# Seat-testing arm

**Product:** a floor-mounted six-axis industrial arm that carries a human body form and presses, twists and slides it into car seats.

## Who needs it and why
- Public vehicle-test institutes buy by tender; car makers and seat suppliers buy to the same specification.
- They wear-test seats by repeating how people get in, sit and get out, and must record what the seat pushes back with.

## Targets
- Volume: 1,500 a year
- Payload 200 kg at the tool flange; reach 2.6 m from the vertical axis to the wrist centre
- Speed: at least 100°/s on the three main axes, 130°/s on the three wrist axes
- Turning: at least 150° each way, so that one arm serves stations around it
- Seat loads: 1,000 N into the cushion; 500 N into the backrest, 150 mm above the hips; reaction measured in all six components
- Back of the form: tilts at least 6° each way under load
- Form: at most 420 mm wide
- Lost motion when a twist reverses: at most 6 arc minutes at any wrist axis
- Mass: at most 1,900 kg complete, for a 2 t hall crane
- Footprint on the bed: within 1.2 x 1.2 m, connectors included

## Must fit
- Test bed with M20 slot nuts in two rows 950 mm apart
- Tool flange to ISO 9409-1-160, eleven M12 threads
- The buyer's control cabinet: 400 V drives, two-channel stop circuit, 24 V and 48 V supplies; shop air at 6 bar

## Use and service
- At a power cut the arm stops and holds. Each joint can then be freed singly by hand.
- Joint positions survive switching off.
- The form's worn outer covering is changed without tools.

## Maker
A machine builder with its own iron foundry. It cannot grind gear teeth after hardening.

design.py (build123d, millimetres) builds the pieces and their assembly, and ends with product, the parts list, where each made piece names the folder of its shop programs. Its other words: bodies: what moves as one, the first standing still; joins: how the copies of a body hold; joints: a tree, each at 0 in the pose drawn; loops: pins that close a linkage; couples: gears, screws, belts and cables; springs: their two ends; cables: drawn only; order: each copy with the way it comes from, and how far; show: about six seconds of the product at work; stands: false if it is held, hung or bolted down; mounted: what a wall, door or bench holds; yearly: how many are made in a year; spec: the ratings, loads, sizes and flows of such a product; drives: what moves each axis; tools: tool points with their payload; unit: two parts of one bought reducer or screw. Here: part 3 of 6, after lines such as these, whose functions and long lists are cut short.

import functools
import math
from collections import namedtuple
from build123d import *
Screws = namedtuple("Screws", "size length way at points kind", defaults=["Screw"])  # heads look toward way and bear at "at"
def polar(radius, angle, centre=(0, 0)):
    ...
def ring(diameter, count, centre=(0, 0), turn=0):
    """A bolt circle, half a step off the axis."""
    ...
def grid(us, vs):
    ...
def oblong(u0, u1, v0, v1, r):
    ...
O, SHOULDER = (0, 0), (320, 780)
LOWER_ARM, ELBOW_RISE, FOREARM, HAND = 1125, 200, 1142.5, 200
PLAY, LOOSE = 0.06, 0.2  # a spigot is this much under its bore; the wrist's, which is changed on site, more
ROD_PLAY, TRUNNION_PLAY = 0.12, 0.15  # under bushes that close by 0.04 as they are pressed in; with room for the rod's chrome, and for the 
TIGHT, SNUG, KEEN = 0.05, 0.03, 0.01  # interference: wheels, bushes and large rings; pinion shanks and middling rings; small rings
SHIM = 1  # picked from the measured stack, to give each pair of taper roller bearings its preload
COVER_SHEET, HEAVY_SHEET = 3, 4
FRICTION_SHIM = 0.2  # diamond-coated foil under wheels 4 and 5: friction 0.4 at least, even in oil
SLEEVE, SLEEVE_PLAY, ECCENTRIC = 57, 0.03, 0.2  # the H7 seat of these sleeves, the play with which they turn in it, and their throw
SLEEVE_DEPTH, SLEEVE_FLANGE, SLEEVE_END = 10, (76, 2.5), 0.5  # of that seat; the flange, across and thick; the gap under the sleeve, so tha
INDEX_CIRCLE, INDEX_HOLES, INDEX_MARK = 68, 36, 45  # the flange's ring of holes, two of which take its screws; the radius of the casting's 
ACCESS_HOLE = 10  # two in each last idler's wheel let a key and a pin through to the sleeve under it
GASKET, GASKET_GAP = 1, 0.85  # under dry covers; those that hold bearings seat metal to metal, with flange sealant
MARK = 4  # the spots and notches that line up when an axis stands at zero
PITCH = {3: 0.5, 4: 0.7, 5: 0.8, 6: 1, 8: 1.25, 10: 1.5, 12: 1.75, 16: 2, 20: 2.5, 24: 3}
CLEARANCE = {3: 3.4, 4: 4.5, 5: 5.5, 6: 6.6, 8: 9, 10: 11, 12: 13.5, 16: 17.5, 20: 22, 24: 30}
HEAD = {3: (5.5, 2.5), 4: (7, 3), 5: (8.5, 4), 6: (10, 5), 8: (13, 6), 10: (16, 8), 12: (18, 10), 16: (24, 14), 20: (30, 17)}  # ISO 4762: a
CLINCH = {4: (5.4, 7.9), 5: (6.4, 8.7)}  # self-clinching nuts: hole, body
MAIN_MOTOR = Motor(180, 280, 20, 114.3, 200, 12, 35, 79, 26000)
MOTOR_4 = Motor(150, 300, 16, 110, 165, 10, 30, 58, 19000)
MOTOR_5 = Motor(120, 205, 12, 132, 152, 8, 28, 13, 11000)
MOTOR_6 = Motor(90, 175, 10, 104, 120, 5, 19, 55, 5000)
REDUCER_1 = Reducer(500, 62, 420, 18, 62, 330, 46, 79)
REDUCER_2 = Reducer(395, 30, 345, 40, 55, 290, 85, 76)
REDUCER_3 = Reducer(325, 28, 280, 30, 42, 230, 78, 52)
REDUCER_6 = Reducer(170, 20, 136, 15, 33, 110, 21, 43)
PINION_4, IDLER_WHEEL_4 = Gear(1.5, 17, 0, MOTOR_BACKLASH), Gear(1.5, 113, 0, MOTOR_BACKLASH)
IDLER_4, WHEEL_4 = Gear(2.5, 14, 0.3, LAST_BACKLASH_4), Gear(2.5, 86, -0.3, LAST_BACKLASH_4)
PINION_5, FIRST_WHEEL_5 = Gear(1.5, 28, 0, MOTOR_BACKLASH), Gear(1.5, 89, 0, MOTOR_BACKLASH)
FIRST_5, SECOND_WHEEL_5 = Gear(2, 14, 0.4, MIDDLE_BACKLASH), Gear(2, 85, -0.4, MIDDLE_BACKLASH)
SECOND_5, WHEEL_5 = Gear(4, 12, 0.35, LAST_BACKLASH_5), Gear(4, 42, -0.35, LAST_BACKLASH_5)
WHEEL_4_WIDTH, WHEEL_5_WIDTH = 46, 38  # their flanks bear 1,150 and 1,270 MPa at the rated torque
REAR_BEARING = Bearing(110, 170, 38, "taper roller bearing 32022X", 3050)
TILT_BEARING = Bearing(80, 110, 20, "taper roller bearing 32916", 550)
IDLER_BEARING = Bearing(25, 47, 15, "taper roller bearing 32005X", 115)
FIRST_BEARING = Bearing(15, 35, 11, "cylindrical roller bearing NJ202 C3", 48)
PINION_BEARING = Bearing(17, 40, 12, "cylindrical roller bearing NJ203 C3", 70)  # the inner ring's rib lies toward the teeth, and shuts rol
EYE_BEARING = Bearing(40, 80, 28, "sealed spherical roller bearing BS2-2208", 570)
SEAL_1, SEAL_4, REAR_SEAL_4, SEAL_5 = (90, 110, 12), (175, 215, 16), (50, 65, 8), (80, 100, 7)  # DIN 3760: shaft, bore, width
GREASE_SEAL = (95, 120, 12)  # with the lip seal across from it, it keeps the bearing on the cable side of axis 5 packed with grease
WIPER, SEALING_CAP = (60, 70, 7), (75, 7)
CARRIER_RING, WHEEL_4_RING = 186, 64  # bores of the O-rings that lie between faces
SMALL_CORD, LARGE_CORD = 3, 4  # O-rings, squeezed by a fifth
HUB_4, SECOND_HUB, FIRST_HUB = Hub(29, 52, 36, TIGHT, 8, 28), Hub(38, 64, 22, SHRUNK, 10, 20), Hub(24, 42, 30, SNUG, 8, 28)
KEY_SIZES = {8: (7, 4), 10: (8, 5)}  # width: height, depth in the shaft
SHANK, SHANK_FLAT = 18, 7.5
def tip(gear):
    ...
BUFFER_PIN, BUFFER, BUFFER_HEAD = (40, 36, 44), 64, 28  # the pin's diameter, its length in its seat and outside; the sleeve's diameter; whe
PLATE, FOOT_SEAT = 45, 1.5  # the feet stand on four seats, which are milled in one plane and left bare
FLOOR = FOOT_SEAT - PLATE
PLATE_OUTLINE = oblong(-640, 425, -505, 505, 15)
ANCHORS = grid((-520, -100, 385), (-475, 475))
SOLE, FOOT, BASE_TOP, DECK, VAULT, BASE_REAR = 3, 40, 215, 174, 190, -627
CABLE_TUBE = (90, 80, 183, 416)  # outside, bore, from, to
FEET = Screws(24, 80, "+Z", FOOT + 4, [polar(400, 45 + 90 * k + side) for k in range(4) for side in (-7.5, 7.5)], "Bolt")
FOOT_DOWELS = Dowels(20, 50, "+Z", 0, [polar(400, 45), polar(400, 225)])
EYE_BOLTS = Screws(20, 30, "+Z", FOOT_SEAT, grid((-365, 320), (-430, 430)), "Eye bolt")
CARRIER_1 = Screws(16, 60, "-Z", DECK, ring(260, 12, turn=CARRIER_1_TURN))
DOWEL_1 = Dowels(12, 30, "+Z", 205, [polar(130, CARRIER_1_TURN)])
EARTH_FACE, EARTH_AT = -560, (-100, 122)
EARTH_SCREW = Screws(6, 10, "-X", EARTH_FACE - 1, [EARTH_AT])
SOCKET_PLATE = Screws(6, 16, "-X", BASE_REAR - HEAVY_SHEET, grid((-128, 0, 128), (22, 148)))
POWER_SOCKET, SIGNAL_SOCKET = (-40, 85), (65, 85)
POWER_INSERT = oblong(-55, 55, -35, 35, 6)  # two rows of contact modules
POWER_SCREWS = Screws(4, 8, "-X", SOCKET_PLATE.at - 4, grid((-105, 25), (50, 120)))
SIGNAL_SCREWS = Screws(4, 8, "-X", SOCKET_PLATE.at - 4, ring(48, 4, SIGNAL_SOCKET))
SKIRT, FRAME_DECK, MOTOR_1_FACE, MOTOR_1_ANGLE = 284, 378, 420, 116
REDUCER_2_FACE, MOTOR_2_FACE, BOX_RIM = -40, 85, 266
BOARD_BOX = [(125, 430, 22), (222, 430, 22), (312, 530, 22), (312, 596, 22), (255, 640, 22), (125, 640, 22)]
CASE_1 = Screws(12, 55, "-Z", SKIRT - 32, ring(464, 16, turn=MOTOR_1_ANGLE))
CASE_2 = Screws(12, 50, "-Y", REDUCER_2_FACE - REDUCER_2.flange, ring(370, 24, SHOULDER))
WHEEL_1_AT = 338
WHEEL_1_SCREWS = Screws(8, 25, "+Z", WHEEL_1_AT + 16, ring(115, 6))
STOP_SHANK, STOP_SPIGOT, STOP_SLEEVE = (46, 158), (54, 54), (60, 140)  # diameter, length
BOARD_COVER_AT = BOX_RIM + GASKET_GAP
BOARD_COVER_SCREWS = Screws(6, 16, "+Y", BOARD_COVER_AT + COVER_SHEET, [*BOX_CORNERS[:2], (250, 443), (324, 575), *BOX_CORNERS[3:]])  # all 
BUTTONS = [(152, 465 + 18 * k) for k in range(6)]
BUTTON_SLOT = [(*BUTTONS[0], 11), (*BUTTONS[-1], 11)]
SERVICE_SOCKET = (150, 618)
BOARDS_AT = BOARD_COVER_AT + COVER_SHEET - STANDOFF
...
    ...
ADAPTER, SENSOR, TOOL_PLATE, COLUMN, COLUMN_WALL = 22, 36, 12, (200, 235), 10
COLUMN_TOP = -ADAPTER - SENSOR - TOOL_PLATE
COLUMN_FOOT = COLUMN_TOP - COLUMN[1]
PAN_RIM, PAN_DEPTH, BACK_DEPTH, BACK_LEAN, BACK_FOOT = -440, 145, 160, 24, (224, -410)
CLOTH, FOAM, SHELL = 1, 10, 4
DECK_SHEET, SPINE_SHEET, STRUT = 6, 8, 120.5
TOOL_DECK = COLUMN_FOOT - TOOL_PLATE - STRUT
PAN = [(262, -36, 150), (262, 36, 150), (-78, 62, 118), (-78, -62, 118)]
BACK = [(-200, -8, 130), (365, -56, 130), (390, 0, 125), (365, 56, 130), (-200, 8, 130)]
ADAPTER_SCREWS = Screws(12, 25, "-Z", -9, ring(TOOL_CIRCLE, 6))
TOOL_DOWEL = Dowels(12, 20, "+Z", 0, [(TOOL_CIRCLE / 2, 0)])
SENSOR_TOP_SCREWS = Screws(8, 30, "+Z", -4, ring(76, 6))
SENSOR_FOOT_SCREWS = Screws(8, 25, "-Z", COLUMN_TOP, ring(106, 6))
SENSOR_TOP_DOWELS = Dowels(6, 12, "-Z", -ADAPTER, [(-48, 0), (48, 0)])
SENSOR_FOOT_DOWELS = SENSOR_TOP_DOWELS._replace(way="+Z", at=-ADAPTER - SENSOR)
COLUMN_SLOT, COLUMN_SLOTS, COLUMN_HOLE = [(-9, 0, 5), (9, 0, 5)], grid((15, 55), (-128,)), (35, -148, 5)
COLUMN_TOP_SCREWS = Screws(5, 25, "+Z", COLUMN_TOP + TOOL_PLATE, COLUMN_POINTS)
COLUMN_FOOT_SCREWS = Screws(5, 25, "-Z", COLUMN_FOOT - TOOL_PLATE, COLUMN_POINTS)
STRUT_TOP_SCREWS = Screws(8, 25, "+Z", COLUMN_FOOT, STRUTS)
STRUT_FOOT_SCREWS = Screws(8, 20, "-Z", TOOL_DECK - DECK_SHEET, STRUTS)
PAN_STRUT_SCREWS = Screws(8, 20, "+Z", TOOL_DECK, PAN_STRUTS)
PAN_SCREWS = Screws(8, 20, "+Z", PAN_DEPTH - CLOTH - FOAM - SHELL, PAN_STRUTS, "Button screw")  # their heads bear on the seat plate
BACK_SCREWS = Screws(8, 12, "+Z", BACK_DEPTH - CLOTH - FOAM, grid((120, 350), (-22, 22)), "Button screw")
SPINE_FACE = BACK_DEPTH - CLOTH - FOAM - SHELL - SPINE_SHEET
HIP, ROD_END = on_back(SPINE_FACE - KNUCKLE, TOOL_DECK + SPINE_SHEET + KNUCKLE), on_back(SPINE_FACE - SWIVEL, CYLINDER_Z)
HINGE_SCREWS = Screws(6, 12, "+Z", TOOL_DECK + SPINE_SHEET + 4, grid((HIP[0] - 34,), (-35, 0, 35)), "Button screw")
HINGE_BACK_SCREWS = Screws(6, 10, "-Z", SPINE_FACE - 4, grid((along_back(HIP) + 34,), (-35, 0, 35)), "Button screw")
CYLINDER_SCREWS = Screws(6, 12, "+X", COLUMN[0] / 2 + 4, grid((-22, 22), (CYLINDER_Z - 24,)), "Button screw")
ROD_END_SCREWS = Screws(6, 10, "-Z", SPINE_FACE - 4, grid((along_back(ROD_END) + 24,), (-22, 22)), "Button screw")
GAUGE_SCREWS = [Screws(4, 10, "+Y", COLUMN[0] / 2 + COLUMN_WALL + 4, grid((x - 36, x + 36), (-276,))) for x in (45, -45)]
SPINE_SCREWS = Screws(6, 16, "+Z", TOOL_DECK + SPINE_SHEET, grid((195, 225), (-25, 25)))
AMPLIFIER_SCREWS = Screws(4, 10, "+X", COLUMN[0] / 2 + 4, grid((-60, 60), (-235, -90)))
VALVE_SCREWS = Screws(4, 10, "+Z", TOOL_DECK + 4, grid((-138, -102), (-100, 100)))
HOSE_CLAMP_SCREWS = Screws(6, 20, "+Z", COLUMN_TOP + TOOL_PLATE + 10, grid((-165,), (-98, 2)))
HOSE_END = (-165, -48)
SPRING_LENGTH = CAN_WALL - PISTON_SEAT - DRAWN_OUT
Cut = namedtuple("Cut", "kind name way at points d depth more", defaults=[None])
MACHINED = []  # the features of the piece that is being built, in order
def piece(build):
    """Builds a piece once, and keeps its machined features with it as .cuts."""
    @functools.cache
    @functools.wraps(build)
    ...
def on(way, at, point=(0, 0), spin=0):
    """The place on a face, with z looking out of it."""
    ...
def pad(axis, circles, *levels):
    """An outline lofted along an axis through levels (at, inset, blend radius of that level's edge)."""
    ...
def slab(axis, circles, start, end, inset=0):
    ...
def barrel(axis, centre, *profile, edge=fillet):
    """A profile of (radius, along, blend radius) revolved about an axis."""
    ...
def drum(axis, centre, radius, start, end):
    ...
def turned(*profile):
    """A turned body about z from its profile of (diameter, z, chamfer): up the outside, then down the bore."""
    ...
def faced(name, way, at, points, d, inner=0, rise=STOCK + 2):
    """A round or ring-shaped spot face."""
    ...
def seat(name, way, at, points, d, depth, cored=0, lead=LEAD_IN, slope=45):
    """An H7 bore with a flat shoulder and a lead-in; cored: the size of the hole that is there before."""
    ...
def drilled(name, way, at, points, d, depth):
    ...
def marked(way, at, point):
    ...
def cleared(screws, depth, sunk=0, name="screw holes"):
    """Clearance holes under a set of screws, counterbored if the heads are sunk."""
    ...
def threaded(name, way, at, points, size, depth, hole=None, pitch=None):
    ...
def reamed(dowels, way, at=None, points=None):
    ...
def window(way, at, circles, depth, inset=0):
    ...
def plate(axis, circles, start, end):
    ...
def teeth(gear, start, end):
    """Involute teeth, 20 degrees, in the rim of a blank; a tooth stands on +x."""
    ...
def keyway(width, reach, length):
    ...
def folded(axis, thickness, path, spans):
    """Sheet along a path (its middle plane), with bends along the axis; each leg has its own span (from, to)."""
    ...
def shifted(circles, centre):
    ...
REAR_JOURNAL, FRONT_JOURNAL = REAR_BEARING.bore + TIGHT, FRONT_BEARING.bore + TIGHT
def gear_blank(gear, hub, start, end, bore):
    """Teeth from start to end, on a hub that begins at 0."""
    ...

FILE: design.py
@piece
def make_wheel_4():
    end = REAR_BEARING_AT - TUBE_END
    bore, face, recess, floor, top = REAR_JOURNAL - SNUG, end + FRICTION_SHIM, WHEEL_4_RING + 2 * SMALL_CORD, end + 0.8 * SMALL_CORD, 7 + WHEEL_4_WIDTH
    with BuildPart() as part:
        turned((bore, SHIM, 1), (134, SHIM), (134, 7), (tip(WHEEL_4), 7), (tip(WHEEL_4), top), (REAR_SEAL_4[0], top, 1), (REAR_SEAL_4[0], floor), (recess, floor), (recess, face), (bore, face))
        teeth(WHEEL_4, 7, top)
        cleared(WHEEL_4_SCREWS._replace(way="+Z", at=34), 14, sunk=top - 34)
        reamed(WHEEL_4_DOWEL, "-Z", face)
    return part.part


@piece
def make_wheel_5():
    d, top = TILT_BEARING.bore, WHEEL_5_FROM + WHEEL_5_WIDTH
    with BuildPart() as part:
        turned((0, FRICTION_SHIM), (d - PLAY, FRICTION_SHIM, 1), (d - PLAY, 7), (d + SNUG, 8), (d + SNUG, 36), (93, 36), (93, WHEEL_5_FROM), (tip(WHEEL_5), WHEEL_5_FROM), (tip(WHEEL_5), top),
               (SEALING_CAP[0], top, 1), (SEALING_CAP[0], 42), (0, 42))
        teeth(WHEEL_5, WHEEL_5_FROM, top)
        cleared(WHEEL_5_SCREWS._replace(way="+Z", at=42), 42)
        reamed(WHEEL_5_DOWELS, "-Z", FRICTION_SHIM)
    return part.part


def key_outline(hub, z=0):
    half = (hub.key_length - hub.key) / 2
    return [(0, z - half, hub.key / 2), (0, z + half, hub.key / 2)]


def idler_shaft(gear, bearing, steps, hub, key_at, shim=0):
    """Two journals, and between them steps of (diameter, length): the pinion, and the keyed seat of a wheel."""
    journal, z = bearing.bore + KEEN, bearing.width + shim
    profile = [(0, 0), (journal, 0, 0.5), (journal, z)]
    for d, length in steps:
        profile += [(d, z), (d, z + length)]
        z += length
    with BuildPart() as part:
        turned(*profile, (journal, z), (journal, z + bearing.width, 0.5), (0, z + bearing.width))
        teeth(gear, *[p[1] for p in profile if p[0] == tip(gear)])
        window("+X", hub.bore / 2 + 1, key_outline(hub, key_at), KEY_SIZES[hub.key][1] + 1)
    return part.part


# along each idler shaft: where its wheel begins, and its key
WHEEL_ON_4, WHEEL_ON_SECOND, WHEEL_ON_FIRST = 67, 57, 54
KEY_4, KEY_SECOND, KEY_FIRST = 85, 68.5, 38


@piece
def make_idler_4():
    return idler_shaft(IDLER_4, IDLER_BEARING, [(30, 1), (tip(IDLER_4), WHEEL_4_WIDTH + 4), (HUB_4.bore + HUB_4.fit, HUB_4.length + 2)], HUB_4, KEY_4, SHIM)


@piece
def make_second_idler_5():
    return idler_shaft(SECOND_5, IDLER_BEARING, [(35, 1), (tip(SECOND_5), WHEEL_5_WIDTH + 2), (SECOND_HUB.bore + SECOND_HUB.fit, SECOND_HUB.length + 1)], SECOND_HUB, KEY_SECOND, SHIM)


@piece
def make_first_idler_5():
    return idler_shaft(FIRST_5, FIRST_BEARING, [(21, 2), (FIRST_HUB.bore + FIRST_HUB.fit, 41), (tip(FIRST_5), 24), (21, 2)], FIRST_HUB, KEY_FIRST)


def idler_wheel(gear, hub, width, access=False):
    height, sunk_in = KEY_SIZES[hub.key]
    with BuildPart() as part:
        gear_blank(gear, hub.outer, hub.length - width, hub.length, hub.bore)
        keyway(hub.key, hub.bore / 2 + height - sunk_in + 0.3, hub.length)
        if access:
            drilled("access holes", "+Z", hub.length, ring(INDEX_CIRCLE, 2), ACCESS_HOLE, width + 3)
    return part.part


@piece
def make_idler_wheel_4():
    return idler_wheel(IDLER_WHEEL_4, HUB_4, 18, access=True)


@piece
def make_second_wheel_5():
    return idler_wheel(SECOND_WHEEL_5, SECOND_HUB, 20, access=True)


@piece
def make_first_wheel_5():
    return idler_wheel(FIRST_WHEEL_5, FIRST_HUB, 16)


def motor_pinion(gear, neck, width, bearing=None):
    """Its shank goes chilled into the motor's warmed shaft, whose end lies at z = 0, and drives by the fit and a flat; a long one ends in a bearing of its own."""
    top = neck + width
    end = [(21, top), (21, top + 4), (bearing.bore + KEEN, top + 4), (bearing.bore + KEEN, top + 4 + bearing.width, 0.5), (0, top + 4 + bearing.width)] if bearing else [(0, top)]
    with BuildPart() as part:
        turned((0, -30), (SHANK + SNUG, -30, 0.5), (SHANK + SNUG, 0), (21, 0), (21, neck), (tip(gear), neck), (tip(gear), top), *end)
        teeth(gear, neck, top)
        window("+X", SHANK_FLAT + 2, oblong(-9, 9, -33, -22, 4), 2)
    return part.part


@piece
def make_pinion_4():
    return motor_pinion(PINION_4, 54, 20, PINION_BEARING)


@piece
def make_pinion_5():
    return motor_pinion(PINION_5, 1, 17)


# ================================================================ Turned pieces
def sleeve(outer, bore, length, edge=0.8):
    with BuildPart() as part:
        turned((bore, 0, edge), (outer, 0, edge), (outer, length, edge), (bore, length, edge))
    return part.part


@piece
def make_cable_tube_1():
    return sleeve(CABLE_TUBE[0] + TIGHT + SNUG, CABLE_TUBE[1], CABLE_TUBE[3] - CABLE_TUBE[2])


@piece
def make_cable_tube_4():
    return sleeve(REAR_SEAL_4[0] + TIGHT, 42, 106)


@piece
def make_pinion_washer():
    return sleeve(48, 13, 5, 0.5)


@piece
def make_eccentric_sleeve():
    """Holds a last idler's bearing. A pin in any hole of its flange turns it, and a spot on its face marks the thick side"""
    blank, body, (flange, thick) = IDLER_BEARING.outer - 3, SLEEVE - SLEEVE_PLAY, SLEEVE_FLANGE
    top = SLEEVE_DEPTH + thick
    with BuildPart() as part:
        turned((blank, SLEEVE_END), (body, SLEEVE_END, 0.5), (body, SLEEVE_DEPTH), (flange, SLEEVE_DEPTH, 0.3), (flange, top, 0.3), (blank, top))
        seat("eccentric bore", "+Z", top, [(ECCENTRIC, 0)], IDLER_BEARING.outer - SNUG, top, blank - 1)
        drilled("index holes", "+Z", top, ring(INDEX_CIRCLE, INDEX_HOLES, turn=180 / INDEX_HOLES), CLEARANCE[SLEEVE_4_SCREWS[0].size], thick + 0.5)
        drilled("mark", "+Z", top, [(-(SLEEVE + IDLER_BEARING.outer) / 4, 0)], 2, 1)
    return part.part


@piece
def make_stop_pin():
    """Bears the peak torque of axis 1; in a crash at full speed it bends, takes up 6 kJ, and is changed."""
    (d, length), (spigot, depth) = STOP_SHANK, STOP_SPIGOT
    with BuildPart() as part:
        turned((0, -length), (d, -length, 2), (d, -16), (d + 4, -9), (64, -4), (64, 0), (spigot - PLAY, 0), (spigot - PLAY, depth, 1), (0, depth))
        threaded("screw thread", "+Z", depth, [O], 12, 34)
    return part.part


@piece
def make_buffer_pin():
    d, depth, out = BUFFER_PIN
    with BuildPart() as part:
        turned((CLEARANCE[12], -depth), (d - PLAY, -depth, 1), (d - PLAY, out - 6), (d + 8, out - 6), (d + 8, out, 1), (CLEARANCE[12], out))
        faced("counterbore", "+Z", BUFFER_HEAD, [O], 20, rise=out - BUFFER_HEAD)
    return part.part


@piece
def make_trunnion_pin():
    """Grease goes in at a nipple under its cap, and out through the grooves of its bush; two screws in the flange draw it."""
    with BuildPart() as part:
        turned((0, -PIN_LENGTH), (50 - TRUNNION_PLAY, -PIN_LENGTH, 1), (50 - TRUNNION_PLAY, -PIN_SHOULDER), (60 - PLAY, -PIN_SHOULDER, 0.5), (60 - PLAY, -PIN_FLANGE), (104, -PIN_FLANGE), (104, 0, 0.5), (0, 0))
        cleared(LEFT_PIN_SCREWS._replace(way="+Z", at=-6, points=ring(PIN_CIRCLE, 4)), 4, sunk=6)
        threaded("jacking threads", "+Z", 0, ring(PIN_CIRCLE, 2), 8, PIN_FLANGE + 3)
        faced("nipple pocket", "+Z", -NIPPLE_POCKET[1], [O], NIPPLE_POCKET[0], rise=NIPPLE_POCKET[1])
        threaded("grease way", "+Z", -NIPPLE_POCKET[1], [O], 8, 9, PIN_LENGTH - NIPPLE_POCKET[1] + 1, pitch=1)
    return part.part


@piece
def make_eye_pin():
    shoulder = CLEVIS_OUT - EYE_BEARING.width / 2
    with BuildPart() as part:
        turned((0, -6), (62, -6, 1), (62, 0), (50 - PLAY, 0), (50 - PLAY, shoulder, 0.5), (39.98, shoulder), (39.98, 108, 1), (0, 108))
        threaded("screw thread", "+Z", 108, [O], 12, 24)
    return part.part


@piece
def make_eye_sleeve():
    length = CLEVIS_OUT - EYE_BEARING.width / 2 + 0.2
    with BuildPart() as part:
        turned((40.04, 0, 0.5), (50 - PLAY, 0, 0.5), (50 - PLAY, length), (62, length), (62, length + 6, 1), (13.5, length + 6), (13.5, length - 2), (40.04, length - 2))
    return part.part


@piece
def make_rod_guide():
    """Holds a bush at each end, and the wiper."""
    end, front = -GUIDE_LENGTH, 12 - WIPER[2] - ROD_BUSH
    with BuildPart() as part:
        turned((70, end, 1), (86, end, 3), (92, -48), (110 - PLAY, -31), (110 - PLAY, 0), (176, 0), (176, 12, 2), (70, 12, 1), (70, front), (66, front), (66, end + ROD_BUSH), (70, end + ROD_BUSH))
        cleared(GUIDE_SCREWS._replace(way="+Z", at=12), 12)
    return part.part


@piece
def make_balancer_rod():
    with BuildPart() as part:
        turned((0, -ROD_LENGTH), (ROD - ROD_PLAY, -ROD_LENGTH, 1), (ROD - ROD_PLAY, 0, 2), (24, 0), (24, 28, 1.5), (0, 28))
        MACHINED.append(Cut("thread", "eye thread", "+Z", 28, [O], 24, 28, (2, 21, 4)))  # M24 x 2, with a relief
        add(barrel("Z", O, (10.5, 0), (13, 0), (13, 4), (10.5, 4)), mode=Mode.SUBTRACT)
        threaded("piston thread", "-Z", -ROD_LENGTH, [O], 20, 40)
    return part.part


@piece
def make_piston():
    steps = [corner for k, (wire, outer, *_) in enumerate(SPRINGS.values()) for corner in ((outer - 2 * wire - 2, 14 + SPRING_STEP * k), (outer - 2 * wire - 2, 14 + SPRING_STEP * (k + 1), 1))]
    with BuildPart() as part:
        turned((22, 0), (282, 0, 1), (282, 14), *steps, (ROD, steps[-1][1], 1), (ROD, 11), (22, 11))
    return part.part


@piece
def make_end_cap():
    with BuildPart() as part:
        turned((120, 0), (170, 0), (170, 6, 1), (132, 6), (84, 20), (0, 20), (0, 15), (76, 15))
        cleared(END_CAP_SCREWS._replace(way="+Z", at=6), 6)
    return part.part

@piece
def make_cable_journal():
    d, collar = TILT_BEARING.bore, GREASE_SEAL[0]
    with BuildPart() as part:
        turned((40, 0, 1), (d - PLAY, 0, 1), (d - PLAY, 7), (d + SNUG, 8), (d + SNUG, 36 + SHIM), (collar, 36 + SHIM), (collar, 54, 2), (40, 54, 1.5))
        cleared(JOURNAL_SCREWS._replace(way="+Z", at=37), 37, sunk=17)
    return part.part


@piece
def make_tilt_cap():
    with BuildPart() as part:
        turned((0, -3), (104, -3, 0.5), (104, 0), (140, 0), (140, 6, 1.5), (108, 6), (84, 12), (0, 12))
        cleared(TILT_CAP_SCREWS._replace(way="+Z", at=6), 6)
    return part.part


@piece
def make_turning_disc():
    """Tool flange to ISO 9409-1-160-11-M12."""
    top = HAND - DISC_FROM
    with BuildPart() as part:
        turned((REDUCER_6.carrier, 0, 0.5), (130, 0, 1), (130, 18), (200, 18, 1), (200, top, 1), (TOOL_PILOT, top, 1), (TOOL_PILOT, top - 8), (30, top - 8), (30, 4), (REDUCER_6.carrier, 4))
        cleared(DISC_SCREWS._replace(way="+Z", at=17), 13, sunk=11)
        threaded("tool threads", "+Z", top, [polar(TOOL_CIRCLE / 2, angle) for angle in range(30, 360, 30)], 12, 22)
        reamed(TOOL_DOWEL, "+Z", top)
        marked("-Y", -65, (0, 7))
    return part.part


@piece
def make_tool_adapter():
    with BuildPart() as part:
        turned((30, -ADAPTER), (226, -ADAPTER, 1), (226, 0, 1), (TOOL_PILOT - PLAY, 0), (TOOL_PILOT - PLAY, 6, 1), (30, 6))
        cleared(ADAPTER_SCREWS, 9, sunk=13)
        cleared(SENSOR_TOP_SCREWS, 18, sunk=10)
        reamed(TOOL_DOWEL, "+Z")
        reamed(SENSOR_TOP_DOWELS, "-Z")
    return part.part


@piece
def make_strut():
    with BuildPart() as part:
        turned((0, 0), (30, 0, 1), (30, STRUT, 1), (0, STRUT))
        threaded("thread", "+Z", STRUT, [O], 8, 19)
        threaded("thread", "-Z", 0, [O], 8, 19)
    return part.part


# ================================================================ Plate and sheet
@piece
def make_floor_plate():
    with BuildPart() as part:
        plate("Z", PLATE_OUTLINE, FLOOR, FOOT_SEAT)
        faced("foot seats", "+Z", 0, grid((-250, 250), (-250, 250)), 270, rise=FOOT_SEAT)
        threaded("base threads", "+Z", 0, FEET.points, FEET.size, PLATE + 6)
        reamed(FOOT_DOWELS, "+Z")
        threaded("eye threads", "+Z", FOOT_SEAT, EYE_BOLTS.points, EYE_BOLTS.size, PLATE + 5)
        drilled("anchor holes", "+Z", FOOT_SEAT, ANCHORS, 22, PLATE + 1)
    return part.part


def through(name, screws, at, thickness):
    """Threads right through a sheet."""
    threaded(name, screws.way, at, screws.points, screws.size, thickness + 2 * PITCH[screws.size])


def nut_holes(screws, at, thickness):
    drilled("holes for clinch nuts", screws.way, at, screws.points, CLINCH[screws.size][0], thickness + 1)


@piece
def make_socket_plate():
    face = SOCKET_PLATE.at
    with BuildPart() as part:
        plate("X", oblong(-140, 140, 10, 160, 10), face, BASE_REAR)
        cleared(SOCKET_PLATE, HEAVY_SHEET)
        window("-X", face, shifted(POWER_INSERT, POWER_SOCKET), HEAVY_SHEET, -1)
        window("-X", face, [(*SIGNAL_SOCKET, 16)], HEAVY_SHEET)
        for screws in (POWER_SCREWS, SIGNAL_SCREWS):
            through("socket threads", screws, face, HEAVY_SHEET)
    return part.part


STANDOFFS = BRAKE_BOARD_SCREWS.points + MEASURING_BOARD_SCREWS.points + BATTERY_SCREWS.points


@piece
def make_board_cover():
    face = BOARD_COVER_AT + COVER_SHEET
    with BuildPart() as part:
        plate("Y", BOARD_BOX, BOARD_COVER_AT, face)
        cleared(BOARD_COVER_SCREWS, COVER_SHEET)
        window("+Y", face, BUTTON_SLOT, COVER_SHEET)
        drilled("standoff holes", "+Y", face, STANDOFFS, 4.2, COVER_SHEET + 1)
        threaded("socket thread", "+Y", face, [SERVICE_SOCKET], 16, 6, pitch=1)
        points = [polar(v, 90 - AIR_SLOPE, polar(u, -AIR_SLOPE, AIR_AT)) for u, v in AIR_BRACKET_SCREWS.points]
        nut_holes(AIR_BRACKET_SCREWS._replace(points=points), face, COVER_SHEET)
    return part.part


@piece
def make_air_bracket():
    y = AIR_FACE - HEAVY_SHEET / 2
    with BuildPart() as part:
        folded("X", HEAVY_SHEET, [(y, -64), (y, 42), (y + 45, 42)], [(-44, 142), (0, 165)])
        cleared(AIR_BRACKET_SCREWS, HEAVY_SHEET)
        for screws in (REGULATOR_SCREWS, BUS_PLUG_SCREWS):
            through("threads", screws, AIR_FACE, HEAVY_SHEET)
    return part.part


@piece
def make_hand_hole_cover():
    with BuildPart() as part:
        plate("Y", HAND_HOLE, HAND_HOLE_SCREWS.at - COVER_SHEET, HAND_HOLE_SCREWS.at)
        cleared(HAND_HOLE_SCREWS, COVER_SHEET)
    return part.part


@piece
def make_window_cover():
    with BuildPart() as part:
        plate("Y", TUBE_WINDOW, WINDOW_FACE, WINDOW_SCREWS.at)
        cleared(WINDOW_SCREWS, COVER_SHEET)
    return part.part


@piece
def make_end_plate():
    with BuildPart() as part:
        plate("X", [(*p, 18) for p in END_PLATE_SCREWS.points], END_PLATE_SCREWS.at, CAN_REAR)
        window("-X", END_PLATE_SCREWS.at, [(0, 0, 50)], END_PLATE)
        cleared(END_PLATE_SCREWS, END_PLATE)
        through("cap threads", END_CAP_SCREWS, END_PLATE_SCREWS.at, END_PLATE)
    return part.part


@piece
def make_clamp_bracket():
    x, z = CASE_BACK - HEAVY_SHEET / 2, CLAMP_AT[2] + 22 + HEAVY_SHEET / 2
    with BuildPart() as part:
        folded("Y", HEAVY_SHEET, [(x, 122), (x, z), (CLAMP_AT[0] + 16, z)], [(CLAMP_AT[1] - 32, CLAMP_AT[1] + 32)] * 2)
        cleared(CLAMP_BRACKET_SCREWS, HEAVY_SHEET)
        through("clamp threads", CLAMP_SCREWS, z - HEAVY_SHEET / 2, HEAVY_SHEET)
    return part.part


@piece
def make_box_tray():
    z = POSTS + TRAY / 2
    with BuildPart() as part:
        folded("X", TRAY, [(BOX_Y[0] + 2, z), (BOX_Y[1] + 2, z), (BOX_Y[1] + 2, 266)], [(BOX_X[0] + 4, BOX_X[1] - 4), (-125, 88)])
        cleared(TRAY_SCREWS._replace(at=POSTS + TRAY), TRAY)
        drilled("room for the box's nuts", "+Z", POSTS + TRAY, SUPPLY_SCREWS.points + RECORDER_SCREWS.points, 10, TRAY + 1)
        cleared(PANEL_SCREWS, TRAY)
    return part.part


@piece
def make_box_body():
    t = BOX_SHEET
    x0, x1, z0, z1 = BOX_X[0] + t / 2, BOX_X[1] - t / 2, BOX_Z[0] + t / 2, BOX_Z[1] - 1.5 * t
    lip = (BOX_Y[0] + 32, BOX_Y[1] - 32)
    with BuildPart() as part:
        folded("Y", t, [(x0 + 26, z1), (x0, z1), (x0, z0), (x1, z0), (x1, z1), (x1 - 26, z1)], [lip, BOX_Y, BOX_Y, BOX_Y, lip])
        cleared(TRAY_SCREWS, t)
        cleared(PANEL_SCREWS._replace(at=BOX_Z[0]), t)
        nut_holes(LID_SCREWS._replace(points=LIP_POINTS), BOX_Z[1] - t, t)
        for screws in (SUPPLY_SCREWS, RECORDER_SCREWS):
            nut_holes(screws, BOX_Z[0] + t, t)
        window("+X", BOX_X[1], [(*HOSE_AT, HOSE / 2 + 1)], t)
        nut_holes(HOSE_FLANGE_SCREWS, BOX_X[1], t)
        drilled("gland holes", "-X", BOX_X[0], GLANDS, 20.2, t + 1)
    return part.part


@piece
def make_box_lid():
    with BuildPart() as part:
        plate("Z", oblong(*BOX_X, *BOX_Y, 3), BOX_Z[1] - BOX_SHEET, BOX_Z[1])
        cleared(LID_SCREWS, BOX_SHEET)
    return part.part


@piece
def make_box_panel():
    """A louvred side of the box; its outside lies at z = 0."""
    t, (length, width, rise) = BOX_SHEET, LOUVRE
    high, half = BOX_Z[1] - BOX_Z[0] - 2 * t, (BOX_X[1] - BOX_X[0]) / 2 - 2 * t - 0.5
    with BuildPart(mode=Mode.PRIVATE) as hood:
        add(slab("X", [(-width / 2, 0, 0), (width / 2, 0, 0), (-width / 2, rise, 0)], -length / 2, length / 2))
        add(slab("Y", [(-length / 2, 0, 0), (length / 2, 0, 0), (0, length / 2, 0)], -width, width), mode=Mode.INTERSECT)
    with BuildPart() as part:
        folded("X", t, [(t / 2, -28), (t / 2, -t / 2), (high - t / 2, -t / 2), (high - t / 2, -28)], [(-half, half)] * 3)
        with Locations(*LOUVRES):
            add(hood.part)
            add(Pos(0, 0, -t) * hood.part, mode=Mode.SUBTRACT)
        for way, at in (("-Y", 0), ("+Y", high)):
            nut_holes(Screws(4, 0, way, at, grid(PANEL_HOLES, (-15,))), at, t)
        drilled("lamp hole", "+Z", 0, [(-100, 216)], 8, t + 1)
    return part.part


def gasket(way, at, circles, width, screws):
    """Cut from 1 mm rubber, and squeezed to 0.85"""
    face = at + GASKET * float(way[0] + "1")
    with BuildPart() as part:
        plate(way[1], circles, *sorted((at, face)))
        window(way, face, circles, GASKET, width)
        cleared(screws._replace(at=face), GASKET)
    return part.part


@piece
def make_board_cover_gasket():
    return gasket("+Y", BOX_RIM, BOARD_BOX, 18, BOARD_COVER_SCREWS)


@piece
def make_wrist_gasket():
    return gasket("+Y", CHEEK, WRIST_SIDE, 17, GEAR_SIDE_SCREWS)


@piece
def make_tool_top_plate():
    top = COLUMN_TOP + TOOL_PLATE
    with BuildPart() as part:
        plate("Z", [(-195, -100, 15), (100, -100, 15), (100, 100, 15), (-110, 100, 15), (-195, 5, 15)], COLUMN_TOP, top)
        window("+Z", top, [(*HOSE_END, HOSE / 2 + 4)], TOOL_PLATE)
        cleared(SENSOR_FOOT_SCREWS._replace(way="+Z", at=top), TOOL_PLATE)
        cleared(COLUMN_TOP_SCREWS, TOOL_PLATE)
        through("clamp threads", HOSE_CLAMP_SCREWS, top, TOOL_PLATE)
        reamed(SENSOR_FOOT_DOWELS, "+Z")
    return part.part


@piece
def make_tool_foot_plate():
    with BuildPart() as part:
        plate("Z", oblong(-112, 125, -116, 116, 12), COLUMN_FOOT - TOOL_PLATE, COLUMN_FOOT)
        cleared(COLUMN_FOOT_SCREWS._replace(way="+Z", at=COLUMN_FOOT), TOOL_PLATE)
        cleared(STRUT_TOP_SCREWS, TOOL_PLATE)
    return part.part


@piece
def make_column_plate():
    """One of four; its outside lies at x = 0."""
    with BuildPart() as part:
        plate("X", oblong(-COLUMN[0] / 2, COLUMN[0] / 2, COLUMN_FOOT, COLUMN_TOP, 1), -COLUMN_WALL, 0)
        for circles in (*(shifted(COLUMN_SLOT, at) for at in COLUMN_SLOTS), [COLUMN_HOLE]):
            window("+X", 0, circles, COLUMN_WALL)
        for way, at in (("+Z", COLUMN_TOP), ("-Z", COLUMN_FOOT)):
            threaded("edge threads", way, at, grid((-COLUMN_WALL / 2,), (-70, 70)), 5, 15)
        for screws in (AMPLIFIER_SCREWS, CYLINDER_SCREWS, *(one._replace(way="+X") for one in GAUGE_SCREWS)):
            through("face threads", screws, 0, COLUMN_WALL)
    return part.part


@piece
def make_tool_deck():
    z, side = TOOL_DECK - DECK_SHEET / 2, 136
    with BuildPart() as part:
        folded("X", DECK_SHEET, [(-side, z + 88), (-side, z), (side, z), (side, z + 88)], [(-125, 215), (-150, 242), (-125, 215)])
        for screws in (STRUT_FOOT_SCREWS._replace(way="+Z", at=TOOL_DECK), PAN_STRUT_SCREWS):
            cleared(screws, DECK_SHEET)
        for screws in (SPINE_SCREWS, VALVE_SCREWS):
            through("threads", screws, TOOL_DECK, DECK_SHEET)
        for way, at in (("+Y", side + DECK_SHEET / 2), ("-Y", -side - DECK_SHEET / 2)):
            drilled("lightening holes", way, at, grid(range(-90, 181, 54), (z + 56,)), 34, DECK_SHEET + 1)
    return part.part


@piece
def make_spine_foot():
    top = TOOL_DECK + SPINE_SHEET
    with BuildPart() as part:
        plate("Z", oblong(180, HIP[0] - 4, -50, 50, 5), TOOL_DECK, top)
        cleared(SPINE_SCREWS, SPINE_SHEET)
        through("hinge threads", HINGE_SCREWS, top, SPINE_SHEET)
    return part.part


@piece
def make_spine():
    with BuildPart() as part:
        plate("Z", oblong(along_back(HIP) + 4, BACK_SCREWS.points[-1][0] + 20, -50, 50, 5), SPINE_FACE, SPINE_FACE + SPINE_SHEET)
        through("shell threads", BACK_SCREWS, SPINE_FACE + SPINE_SHEET, SPINE_SHEET)
        for screws in (HINGE_BACK_SCREWS, ROD_END_SCREWS):
            through("threads", screws, SPINE_FACE, SPINE_SHEET)
    return part.part


@piece
def make_seat_plate():
    """Spreads the struts' load over the flat of the seat shell"""
    with BuildPart() as part:
        plate("Z", [(u, v, r - 110) for u, v, r in PAN], PAN_SCREWS.at - DECK_SHEET, PAN_SCREWS.at)
        cleared(PAN_SCREWS, DECK_SHEET)
    return part.part


# ================================================================ Body form: cloth on foam on a formed shell
def under(circles, side, wall):
    """The solid that lies a wall's thickness under the cloth; side: its levels (height, inset, blend) from the rim to the crown."""
    slopes = [math.atan2(b[1] - a[1], b[0] - a[0]) for a, b in zip(side, side[1:])] + [math.pi / 2]
    levels = [(0, wall / math.cos(slopes[0]))]
    for (height, inset, blend), a, b in zip(side[1:], slopes, slopes[1:]):
        step = wall / math.cos((b - a) / 2)
        levels.append((height - step * math.sin((a + b) / 2), inset + step * math.cos((a + b) / 2), blend - wall))
    return pad("Z", circles, *levels)


@functools.cache
def pan_body(wall):
    return under(PAN, [(0, 0), (PAN_DEPTH, 9, 105)], wall)


@functools.cache
def back_body(wall):
    return under(BACK, [(0, 0), (78, 5, 90), (BACK_DEPTH, 62, 70)], wall)


def layer(body, outer, thickness, screws=None, hole=0):
    with BuildPart() as part:
        add(body(outer))
        add(body(outer + thickness), mode=Mode.SUBTRACT)
        if body is back_body:  # its lower end is open, and stands in the pan
            split(bisect_by=Plane.YZ, keep=Keep.TOP)
        if screws:
            drilled("screw holes", "+Z", (BACK_DEPTH if body is back_body else PAN_DEPTH) - outer, screws.points, hole, thickness + 1)
    return part.part


@piece
def make_seat_shell():
    return layer(pan_body, CLOTH + FOAM, SHELL, PAN_SCREWS, 16)


@piece
def make_seat_foam():
    return layer(pan_body, CLOTH, FOAM, PAN_SCREWS, 16)


@piece
def make_seat_cloth():
    return layer(pan_body, 0, CLOTH)


@piece
def make_back_shell():
    return layer(back_body, CLOTH + FOAM, SHELL, BACK_SCREWS, CLEARANCE[8])


@piece
def make_back_foam():
    return layer(back_body, CLOTH, FOAM, BACK_SCREWS, 16)


@piece
def make_back_cloth():
    return layer(back_body, 0, CLOTH)


# ================================================================ Boards
def middle(box):
    return (box[0] + box[1]) / 2, (box[2] + box[3]) / 2


def bare_board(box, screws):
    x, z = middle(box)
    with BuildPart() as part:
        with BuildSketch():
            RectangleRounded(box[1] - box[0], box[3] - box[2], 2)
            with Locations(*[(u - x, z - v) for u, v in screws.points]):
                Circle(1.6, mode=Mode.SUBTRACT)
        extrude(amount=1.6)
    return part.part


@piece
def make_brake_board():
    return bare_board(BRAKE_BOARD, BRAKE_BOARD_SCREWS)


@piece
def make_measuring_board():
    return bare_board(MEASURING_BOARD, MEASURING_BOARD_SCREWS)


# ================================================================ Bought units
Plug = namedtuple("Plug", "thread body length side back pitch", defaults=[1])  # side: left or right of the middle; back: from the end of an open motor
PLUGS = {"Main power plug": Plug(40, 46, 52, 1, 68, 1.5), "Power plug": Plug(23, 28, 36, 1, 68), "Signal plug": Plug(12, 15, 22, -1, 20)}
BRAKE_SCREW_HEADS = [(0, 214), (-12, 232), (-20, 214)]  # on the upper slope of motor 4
LEAD_BLOCK, LEAD_BLOCK_AT = (-150, -120), -POCKET - 30  # the leads of motor 6 come out through the journal of axis 5, and loop round to these sockets
SHIMS = {"Axis 4 shim": (140, REAR_BEARING.bore), "Axis 5 shim": (100, TILT_BEARING.bore), "Idler shim": (35, IDLER_BEARING.bore)}  # DIN 988
FRICTION_SHIMS = {"Friction shim 4": (108, WHEEL_4_RING + 2 * SMALL_CORD, WHEEL_4_SCREWS, WHEEL_4_DOWEL), "Friction shim 5": (78, 10, WHEEL_5_SCREWS, WHEEL_5_DOWELS)}


def solid(*bodies, less=()):
    with BuildPart() as part:
        add(list(bodies))
        if less:
            add(list(less), mode=Mode.SUBTRACT)
    return part.part


def pins(points, d, start, end):
    return [drum("Z", p, d / 2, start, end) for p in points]


def groove(d, cord, z):
    return barrel("Z", O, (d / 2 - 0.8 * cord, z - 0.68 * cord), (d / 2 + 1, z - 0.68 * cord), (d / 2 + 1, z + 0.68 * cord), (d / 2 - 0.8 * cord, z + 0.68 * cord))


def sunk(motor):
    """The wrist motors hang in their bores by the back of the flange."""
    return motor in (MOTOR_5, MOTOR_6)


def plugs_of(motor):
    return ["Main power plug" if motor == MAIN_MOTOR else "Power plug", "Signal plug"]


def socket(motor, plug):
    """Where a plug sits on its motor; for motor 6, on its socket block in the wrist."""
    side = PLUGS[plug].side
    if motor == MOTOR_5:
        return on("+Z", motor.length, (0, 38 * side))
    if motor == MOTOR_6:
        return on("-X", LEAD_BLOCK[0], (LEAD_BLOCK_AT, 24 * side))
    return on("+X", 0.535 * motor.across, (0, motor.length - PLUGS[plug].back))


def socket_holes(motor):
    return [socket(motor, plug) * drum("Z", O, PLUGS[plug].thread / 2, -10, 0) for plug in plugs_of(motor)]


def motor_rooms(motor):
    """Diameter, start and end of the magnets, the brake and the resolver"""
    a, n = motor.across, motor.length
    return [(round(d * a), round(start * n), round(end * n)) for d, start, end in ((0.5, 0.14, 0.6), (0.66, 0.7, 0.84), (0.4, 0.86, 0.95))]


@piece
def make_motor_stator(motor):
    """Case with its windings and bearings; the mounting face lies at z = 0 and the shaft points down."""
    half, cap, bolts = motor.across / 2, motor.length - round(0.3 * motor.across), ring(motor.circle, 4)
    with BuildPart() as part:
        add(slab("Z", [(*p, 3) for p in ring(2 * (half - 3 - (not sunk(motor))) / math.cos(math.pi / 8), 8)], 0, motor.length if sunk(motor) else cap))
        if sunk(motor):
            add(slab("Z", oblong(-67, 67, -67, 67, 3), -motor.flange, 0) & drum("Z", O, motor.circle / 2 + motor.screw + 1, -motor.flange, 0))
            add(barrel("Z", O, (0, 0), ((motor.spigot - PLAY) / 2, 0), ((motor.spigot - PLAY) / 2, 10, 0.8), (0, 10), edge=chamfer))
        else:
            add(slab("Z", oblong(-half, half, -half, half, 3), 0, motor.flange) & drum("Z", O, motor.circle / 2 + 14, 0, motor.flange))
            add(barrel("Z", O, (0, -10), ((motor.spigot - PLAY) / 2, -10, 0.8), ((motor.spigot - PLAY) / 2, 0), (0, 0), edge=chamfer))
            wide, high = 0.535 * motor.across - 6, half - 6
            lid = [(x * u, y * v, 6) for x, y, flip in ((1, 1, 1), (-1, 1, -1), (-1, -1, 1), (1, -1, -1)) for u, v in [(wide, 0.27 * half), (0.38 * half, high)][::flip]]
            add(pad("Z", lid, (cap, 0), (motor.length - 6, 0), (motor.length, 4)))
        if motor == MAIN_MOTOR:
            with PolarLocations(0, 4):  # cooling grooves
                add([slab("Z", oblong(half - 6, half + 2, y - 4, y + 4, 0), motor.flange + 14, cap - 8) for y in (-18, 0, 18)], mode=Mode.SUBTRACT)
        if motor == MOTOR_4:
            head = barrel("Z", O, (0, -2), (5, -2), (5, 3, 1), (0, 3)) - hexagon(5, 0.5, 3)
            add([Rot(0, 0, -45) * on("+X", half - 1, at) * head for at in BRAKE_SCREW_HEADS])
        add(groove(motor.spigot, SMALL_CORD, 5 if sunk(motor) else -5), mode=Mode.SUBTRACT)
        add(pins(bolts, CLEARANCE[motor.screw], -motor.flange, motor.flange), mode=Mode.SUBTRACT)
        if motor == MOTOR_5:
            add(pins(bolts, 14, -motor.flange, -5), mode=Mode.SUBTRACT)
        add(drum("Z", O, motor.shaft / 2 + 2.55, -20, 0.96 * motor.length), mode=Mode.SUBTRACT)
        add([drum("Z", O, d / 2 + gap, start - gap, end + gap) for (d, start, end), gap in zip(motor_rooms(motor), (0.8, 0, 0))], mode=Mode.SUBTRACT)
        if not sunk(motor):  # terminal box
            plug = PLUGS[plugs_of(motor)[0]]
            reach = plug.body / 2 + 8
            add(slab("X", oblong(-reach, reach, motor.length - plug.back - reach, cap + 2, 4), half - 8, 0.535 * motor.across))
        if motor != MOTOR_6:
            add(socket_holes(motor), mode=Mode.SUBTRACT)
    return part.part


def shaft_key(motor):
    """Width of the key, and how far it reaches from the axis (DIN 6885)."""
    return (10, 20.5) if motor == MAIN_MOTOR else (6, 12)


@piece
def make_motor_rotor(motor):
    (d, start, end), r, nose = motor_rooms(motor)[0], motor.shaft / 2, -motor.shaft_length
    with BuildPart() as part:
        add(barrel("Z", O, (0, nose), (r, nose, 0.5), (r, -12), (r + 2.5, -12), (r + 2.5, start), (d / 2, start), (d / 2, end), (r + 2.5, end), (r + 2.5, 0.95 * motor.length), (0, 0.95 * motor.length), edge=chamfer))
        if motor in (MOTOR_4, MOTOR_5):
            add(drum("Z", O, SHANK / 2, nose, nose + 32) - slab("Z", oblong(SHANK_FLAT + 0.05, 10, -10, 10, 0), nose + 23, nose + 32), mode=Mode.SUBTRACT)
        else:
            width, reach = shaft_key(motor)
            add(slab("X", [(0, nose + width, width / 2 - 0.01), (0, -24, width / 2 - 0.01)], 0, reach))
        if motor == MAIN_MOTOR:
            add(drum("Z", O, 6, nose, nose + 28), mode=Mode.SUBTRACT)
    return part.part


@piece
def make_motor_brake(motor):
    d, start, end = motor_rooms(motor)[1]
    return solid(drum("Z", O, d / 2, start, end), less=[drum("Z", O, motor.shaft / 2 + 2.7, start, end)])


@piece
def make_motor_resolver(motor):
    d, start, end = motor_rooms(motor)[2]
    return solid(drum("Z", O, d / 2, start, end), less=[drum("Z", O, motor.shaft / 2 + 2.9, start, end)])


# screws of the case and of the carrier, the carrier's dowel, the motor, and how far its face lies behind the case's seat
REDUCER_MATES = {REDUCER_1: (CASE_1, CARRIER_1, DOWEL_1, None, 0),
                 REDUCER_2: (CASE_2, CARRIER_2, DOWEL_2, MAIN_MOTOR, MOTOR_2_FACE - REDUCER_2_FACE),
                 REDUCER_3: (CASE_3, CARRIER_3, DOWEL_3, MAIN_MOTOR, MOTOR_3_FACE - REDUCER_3_FACE),
                 REDUCER_6: (CASE_6, DISC_SCREWS, None, MOTOR_6, REDUCER_6_FACE - MOTOR_6_FACE)}


def centred(screws):
    """A set's bolt circle, about the origin."""
    count = len(screws.points)
    return ring(math.dist(screws.points[0], screws.points[count // 2]), count)


@piece
def make_reducer_case(unit):
    """Pin ring with the main bearings' outer races; its seat lies at z = 0 and the output points up."""
    screws, bore, spigot = REDUCER_MATES[unit][0], unit.carrier / 2 + 0.02, (unit.spigot - PLAY) / 2
    rim = [(spigot, unit.flange), (spigot, unit.rim)] if unit.rim > unit.flange else []
    body = barrel("Z", O, (bore, -unit.spigot_length), (spigot, -unit.spigot_length, 1), (spigot, 0), (unit.outer / 2, 0, 1), (unit.outer / 2, unit.flange, 1), *rim, (bore, unit.rim), edge=chamfer)
    sinks = pins(centred(screws), 20, SKIRT - CASE_1.at, unit.flange) if unit == REDUCER_1 else []
    notch = pins([(unit.outer / 2 - 0.5, 0)], MARK, 0, unit.flange)
    return solid(body, less=[groove(unit.spigot, LARGE_CORD, -8), *pins(centred(screws), CLEARANCE[screws.size], 0, unit.flange), *sinks, *notch])


def input_size(unit):
    motor = REDUCER_MATES[unit][3]
    return round(1.6 * motor.shaft) if motor else 130


def sun_collar(play):
    return barrel("Z", O, (55, 20 - play), (74 + play, 20 - play), (74 + play, 45 + play), (55, 45 + play))


@piece
def make_reducer_carrier(unit):
    """Carrier with its cranks and cycloid discs."""
    _, screws, dowel, motor, _ = REDUCER_MATES[unit]
    r = (unit.carrier - PLAY) / 2
    body = barrel("Z", O, (0, -unit.back), (r, -unit.back, 3), (r, unit.out, 1), (0, unit.out), edge=chamfer)
    centre = [sum(values) / len(values) for values in zip(*screws.points)]
    holes = pins([(math.dist(dowel.points[0], centre), 0)], dowel.size, unit.out - dowel.length / 2, unit.out) if dowel else []
    if not motor:
        inner, outer, floor = CARRIER_RING / 2 - 0.18 * LARGE_CORD, CARRIER_RING / 2 + 1.18 * LARGE_CORD, unit.out - 0.8 * LARGE_CORD
        holes += [sun_collar(0.05), barrel("Z", O, (inner, floor), (outer, floor), (outer, unit.out), (inner, unit.out))]
    return solid(body, less=[drum("Z", O, input_size(unit) / 2 + 0.02, -unit.back, unit.out - 14 * bool(motor)), *pins(centred(screws), screws.size, unit.out - 2 * screws.size - 2, unit.out), *holes])


@piece
def make_reducer_input(unit):
    """Input gear: keyed to the motor's shaft, or at axis 1 a hollow sun under the centre wheel."""
    *_, motor, behind = REDUCER_MATES[unit]
    r = (input_size(unit) - PLAY) / 2
    if not motor:
        top = SKIRT - WHEEL_1_AT - 4
        return solid(barrel("Z", O, (50, top), (r, top, 0.8), (r, 65), (50, 65), edge=chamfer), sun_collar(0), less=pins(WHEEL_1_SCREWS.points, 8, top, top + 18))
    width, reach = shaft_key(motor)
    mouth, floor = 14 - behind, motor.shaft_length - behind
    return solid(drum("Z", O, r, mouth, unit.out - 14.1), less=[drum("Z", O, motor.shaft / 2 + 0.01, mouth, floor), slab("Z", oblong(0, reach + 0.3, -width / 2, width / 2, 0), mouth, floor)])


def raceway(bearing, gap):
    """The line between a bearing's rings; the rollers or balls are drawn with the inner one."""
    r, section, width = bearing.bore / 2, (bearing.outer - bearing.bore) / 2, bearing.width
    if "taper" in bearing.code:
        return [(r + 0.58 * section + gap, 0.08 * width), (r + 0.84 * section + gap, 0.82 * width)]
    return [(r + k * section + gap, z * width) for k, z in ((0.66, 0.1), (0.8, 0.5), (0.66, 0.9))]


@piece
def make_inner_ring(bearing):
    r, rib, (first, *_, last) = bearing.bore / 2, 0.31 * bearing.bore + 0.19 * bearing.outer, raceway(bearing, 0)
    start = [(r, first[1])] if "taper" in bearing.code else [(r, 0), (rib, 0), (rib, first[1])]
    return solid(barrel("Z", O, *start, *raceway(bearing, 0), (rib, last[1]), (rib, bearing.width), (r, bearing.width, 1)))


@piece
def make_outer_ring(bearing):
    r, race = bearing.outer / 2, raceway(bearing, 0.03)
    end = [(r, race[-1][1])] if "taper" in bearing.code else [(race[-1][0], bearing.width), (r, bearing.width)]
    return solid(barrel("Z", O, (r, 0, 1), (race[0][0], 0), *race, *end))


@piece
def make_lip_seal(shaft, bore, width):
    a, b = shaft / 2, bore / 2
    return solid(barrel("Z", O, (a - 0.2, 0), (b + 0.1, 0), (b + 0.1, width), (b - 1.5, width), (b - 1.5, 2.5), (a + 1.5, 2.5), (a + 1.5, width - 1), (a - 0.2, width - 1)))


@piece
def make_o_ring(spigot, cord):
    with BuildPart() as part:
        Torus(spigot / 2 - 0.3 * cord, cord / 2)
    return part.part


def make_face_ring(bore, cord):
    return make_o_ring(bore + 1.6 * cord, cord)


@piece
def make_sealing_cap():
    d, width = SEALING_CAP
    return solid(drum("Z", O, d / 2 + 0.1, 0, width), less=[drum("Z", O, d / 2 - 2, 0, width - 2)])


@piece
def make_tube(outer, bore, length):
    """Bushes, washers, standoffs and the stop's sleeve."""
    return solid(drum("Z", O, outer / 2, 0, length), less=[drum("Z", O, bore / 2, 0, length)])


def make_shim(name):
    outer, shaft = SHIMS[name]
    return make_tube(outer, shaft + 0.2, SHIM)


@piece
def make_friction_shim(name):
    outer, bore, screws, dowels = FRICTION_SHIMS[name]
    holes = [pin for points, d in (([O], bore), (screws.points, CLEARANCE[screws.size]), (dowels.points, dowels.size + LOOSE)) for pin in pins(points, d, 0, FRICTION_SHIM)]
    return solid(drum("Z", O, outer / 2, 0, FRICTION_SHIM), less=holes)

def coil(name):
    wire, outer, *_ = SPRINGS[name]
    return make_tube(outer, outer - 2 * wire, SPRING_LENGTH)


def make_outer_spring():
    return coil("Outer spring")


def make_middle_spring():
    return coil("Middle spring")


def make_inner_spring():
    return coil("Inner spring")


def hexagon(across, start, end):
    return slab("Z", [(*p, 0) for p in ring(across / math.cos(math.pi / 6), 6, turn=30)], start, end)


@piece
def make_screw(kind, size, length):
    r = size / 2
    shank = [(0, -length), (r - 0.4, -length), (r, 0.4 - length), (r, 0)]
    if kind == "Bolt":  # ISO 4017
        return solid(barrel("Z", O, *shank, O), hexagon(1.5 * size, 0, 15))
    if kind == "Eye bolt":  # DIN 580
        return solid(barrel("Z", O, *shank, (20, 0), (20, 6), (13, 14), (0, 14)), Pos(0, 0, 37) * Rot(90, 0, 0) * Solid.make_torus(28, 8))
    if kind == "Plug":  # DIN 908
        return solid(barrel("Z", O, *shank, (r + 3, 0), (r + 3, 4), (0, 4)), less=[hexagon(r, -3, 4)])
    if kind == "Button screw":  # ISO 7380
        head, high = {4: 3.8, 6: 5.25, 8: 7}[size], 0.55 * size
        return solid(barrel("Z", O, *shank, (head, 0), (head, 0.2 * high), (0.8 * head, 0.65 * high), (0.45 * head, high), (0, high)), less=[hexagon(0.62 * size, 0.4 * high, high)])
    head, key = HEAD[size]
    return solid(barrel("Z", O, *shank, (head / 2, 0), (head / 2, 0.9 * size), (0.44 * head, size), (0, size)), less=[hexagon(key, 0.45 * size, size)])


@piece
def make_dowel(size, length):
    r = (size + KEEN) / 2  # m6
    return solid(barrel("Z", O, O, (r, 0, 0.1 * size), (r, length, 0.1 * size), (0, length), edge=chamfer))


@piece
def make_clinch_nut(size):
    hole, body = CLINCH[size]
    return solid(barrel("Z", O, (size / 2, -0.9), (hole / 2, -0.9), (hole / 2, 0), (body / 2, 0), (body / 2, 2), (size / 2, 2)))


@piece
def make_clip(bore, reach):
    foot = reach - bore / 2
    return solid(drum("Z", O, 4, -10, foot - 1), drum("Z", O, 5.5, foot - 7, foot - 1), drum("X", (0, reach), bore / 2 + 3, -6, 6), less=[drum("X", (0, reach), bore / 2, -6, 6)])


def grommet(at, d, wall, leads):
    """A split rubber plug that grips each cable; its flange lies on the first side of the wall"""
    flange = wall[0] + math.copysign(3, wall[0] - wall[1])
    return solid(drum("Y", at, d / 2 + 0.3, *wall), drum("Y", at, d / 2 + 4, flange, wall[0]), less=[drum("Y", (x, z), size / 2 + 0.1, flange, wall[1]) for x, z, size in leads])


@piece
def make_web_grommet():
    return grommet(WEB_WAY, 60, WEB[::-1], WEB_LEADS)


@piece
def make_board_grommet():
    return grommet(BOARD_WAY, 70, BOX_FLOOR, BOARD_LEADS)


@piece
def make_earth_lug():
    (y, z), top = EARTH_AT, EARTH_SCREW.at
    return solid(slab("X", [(y, z, 6), (y + 12, z, 2)], top, EARTH_FACE), slab("X", oblong(y + 9, y + 20, z - 3, z + 3, 0), EARTH_FACE - 6, EARTH_FACE), less=[drum("X", EARTH_AT, 3.2, top, EARTH_FACE)])


@piece
def make_key(width, length):
    with BuildPart() as part:
        with BuildSketch(Plane.YZ):
            SlotOverall(length, width, rotation=90)
        extrude(amount=KEY_SIZES[width][0])
    return part.part


def keyed(place, hub):
    return place * Pos(hub.bore / 2 - KEY_SIZES[hub.key][1], 0, 0) * make_key(hub.key, hub.key_length)


@piece
def make_core_plug():
    return solid(slab("Z", CORE_HOLE, -11, 0, -0.2), pad("Z", CORE_HOLE, (0, -4), (3, -2)), less=[slab("Z", CORE_HOLE, -11, 0, 4)])


@piece
def make_trunnion_cap():
    r = (NIPPLE_POCKET[0] + CAP_GRIP) / 2
    return solid(barrel("Z", O, O, (r - 1.5, 0), (r - 1.5, -9), (r, -9, 0.8), (r, 0), (56, 0), (56, 2, 1.5), (0, 2)))


@piece
def make_damper():
    holes = [barrel("X", p, (0, DAMPER_FACE), (3.3, DAMPER_FACE), (3.3, DAMPER_SCREWS.at), (6, DAMPER_SCREWS.at), (6, DAMPER_FACE + 20), (0, DAMPER_FACE + 20)) for p in DAMPER_SCREWS.points]
    return solid(pad("X", oblong(ARM_PARTING - 17, ARM_PARTING + 17, 680, 736, 6), (DAMPER_FACE, 0), (DAMPER_FACE + 20, 2)), less=holes)


@piece
def make_tilt_buffer():
    d, high = TILT_BUFFER
    return solid(barrel("Z", O, (0, -20), (5, -20), (5, 0), (d / 2, 0), (d / 2, high, 1), (0, high)))


@piece
def make_grease_nipple():  # DIN 71412 A
    return solid(barrel("Z", O, (0, -6), (4, -6), (4, 0), (2.2, 0), (2.2, 6), (3.25, 7.5), (2, 10), (0, 10)), hexagon(9, 0, 3))


@piece
def make_keypad():
    """The keys stand 0.6 off their switches, and lie below a rim, so that no brake is released by chance."""
    top, foot = BOARD_COVER_AT + COVER_SHEET, BOARDS_AT + 10.2
    guard = pad("Y", BUTTON_SLOT, (top, -9), (top + 10, -7)) - slab("Y", BUTTON_SLOT, top + 1.5, top + 10)
    return solid(guard, *[barrel("Y", at, (0, foot), (2.5, foot), (6.5, top), (6.5, top + 7, 2), (0, top + 7)) for at in BUTTONS])


@piece
def make_round_plug(thread, body, length):
    return solid(barrel("Z", O, (0, -8), (thread / 2, -8), (thread / 2, 0), (body / 2, 0), (body / 2, 0.6 * length), (body / 2 - 2, length), (0, length)))


@piece
def make_gland():
    """M20; its lock nut, behind the sheet, is a piece of its own."""
    return solid(barrel("Z", O, (0, -10), (10, -10), (10, 5), (12, 5), (12, 26, 5), (0, 26)), hexagon(24, 0, 5), less=[drum("Z", O, 4.1, -10, 26)])


@piece
def make_gland_nut():
    return solid(hexagon(26, 0, 5), less=[drum("Z", O, 10, 0, 5)])


def footed(screws, *bodies, margin=7, less=()):
    """A unit on a foot 4 mm thick, under its screws."""
    us, vs = zip(*screws.points)
    face = screws.at - 4 * float(screws.way[0] + "1")
    holes = [drum(screws.way[1], p, CLEARANCE[screws.size] / 2, *sorted((face, screws.at))) for p in screws.points]
    return solid(slab(screws.way[1], oblong(min(us) - margin, max(us) + margin, min(vs) - margin, max(vs) + margin, 3), face, screws.at), *bodies, less=[*holes, *less])


@piece
def make_power_socket():
    at, insert = POWER_SCREWS.at, shifted(POWER_INSERT, POWER_SOCKET)
    return footed(POWER_SCREWS, slab("X", insert, at - 26, at + 28), less=[slab("X", insert, at - 26, at - 8, 4)])


@piece
def make_signal_socket():
    at = SIGNAL_SCREWS.at
    return footed(SIGNAL_SCREWS, drum("X", SIGNAL_SOCKET, 15, at - 20, at + 28), margin=5, less=[drum("X", SIGNAL_SOCKET, 12, at - 20, at - 6)])


@piece
def make_lead_block():
    return footed(LEAD_BLOCK_SCREWS, slab("Y", oblong(*LEAD_BLOCK, -43, 43, 3), LEAD_BLOCK_AT - 18, -POCKET), less=socket_holes(MOTOR_6))


@piece
def make_battery():
    at = BATTERY_SCREWS.at
    return solid(slab("Y", shifted(oblong(-41, 41, -6, 6, 3), BATTERY_AT), at, BOARDS_AT), slab("Y", shifted(oblong(-28, 28, -11, 11, 4), BATTERY_AT), at - 36, BOARDS_AT),
                 less=[drum("Y", p, 1.7, at, BOARDS_AT) for p in BATTERY_SCREWS.points])


AIR_AXIS = (AIR_FACE + 22, 0)


@piece
def make_air_regulator():
    return footed(REGULATOR_SCREWS, slab("Y", oblong(52, 138, -24, 22, 5), AIR_FACE, AIR_FACE + 44), drum("X", AIR_AXIS, 12, 4, 165), drum("Y", (95, 0), 17, AIR_FACE + 40, AIR_FACE + 64),
                  less=[drum("X", AIR_AXIS, 8, 4, 14)])


@piece
def make_bus_plug():
    return footed(BUS_PLUG_SCREWS, pad("Y", oblong(35, 120, -102, -60, 6), (AIR_FACE, 0), (AIR_FACE + 44, 1, 4)), drum("X", (AIR_AXIS[0], -82), 13, 8, 40))


@piece
def make_harness_clamp():
    x, y, z = CLAMP_AT
    return solid(slab("X", oblong(y - 30, y + 30, z - 22, z + 22, 3), x - 12, x + 12), less=[drum("X", (y, z), 10.5, x - 12, x + 12), *pins(CLAMP_SCREWS.points, CLEARANCE[4], z - 22, z + 22)])
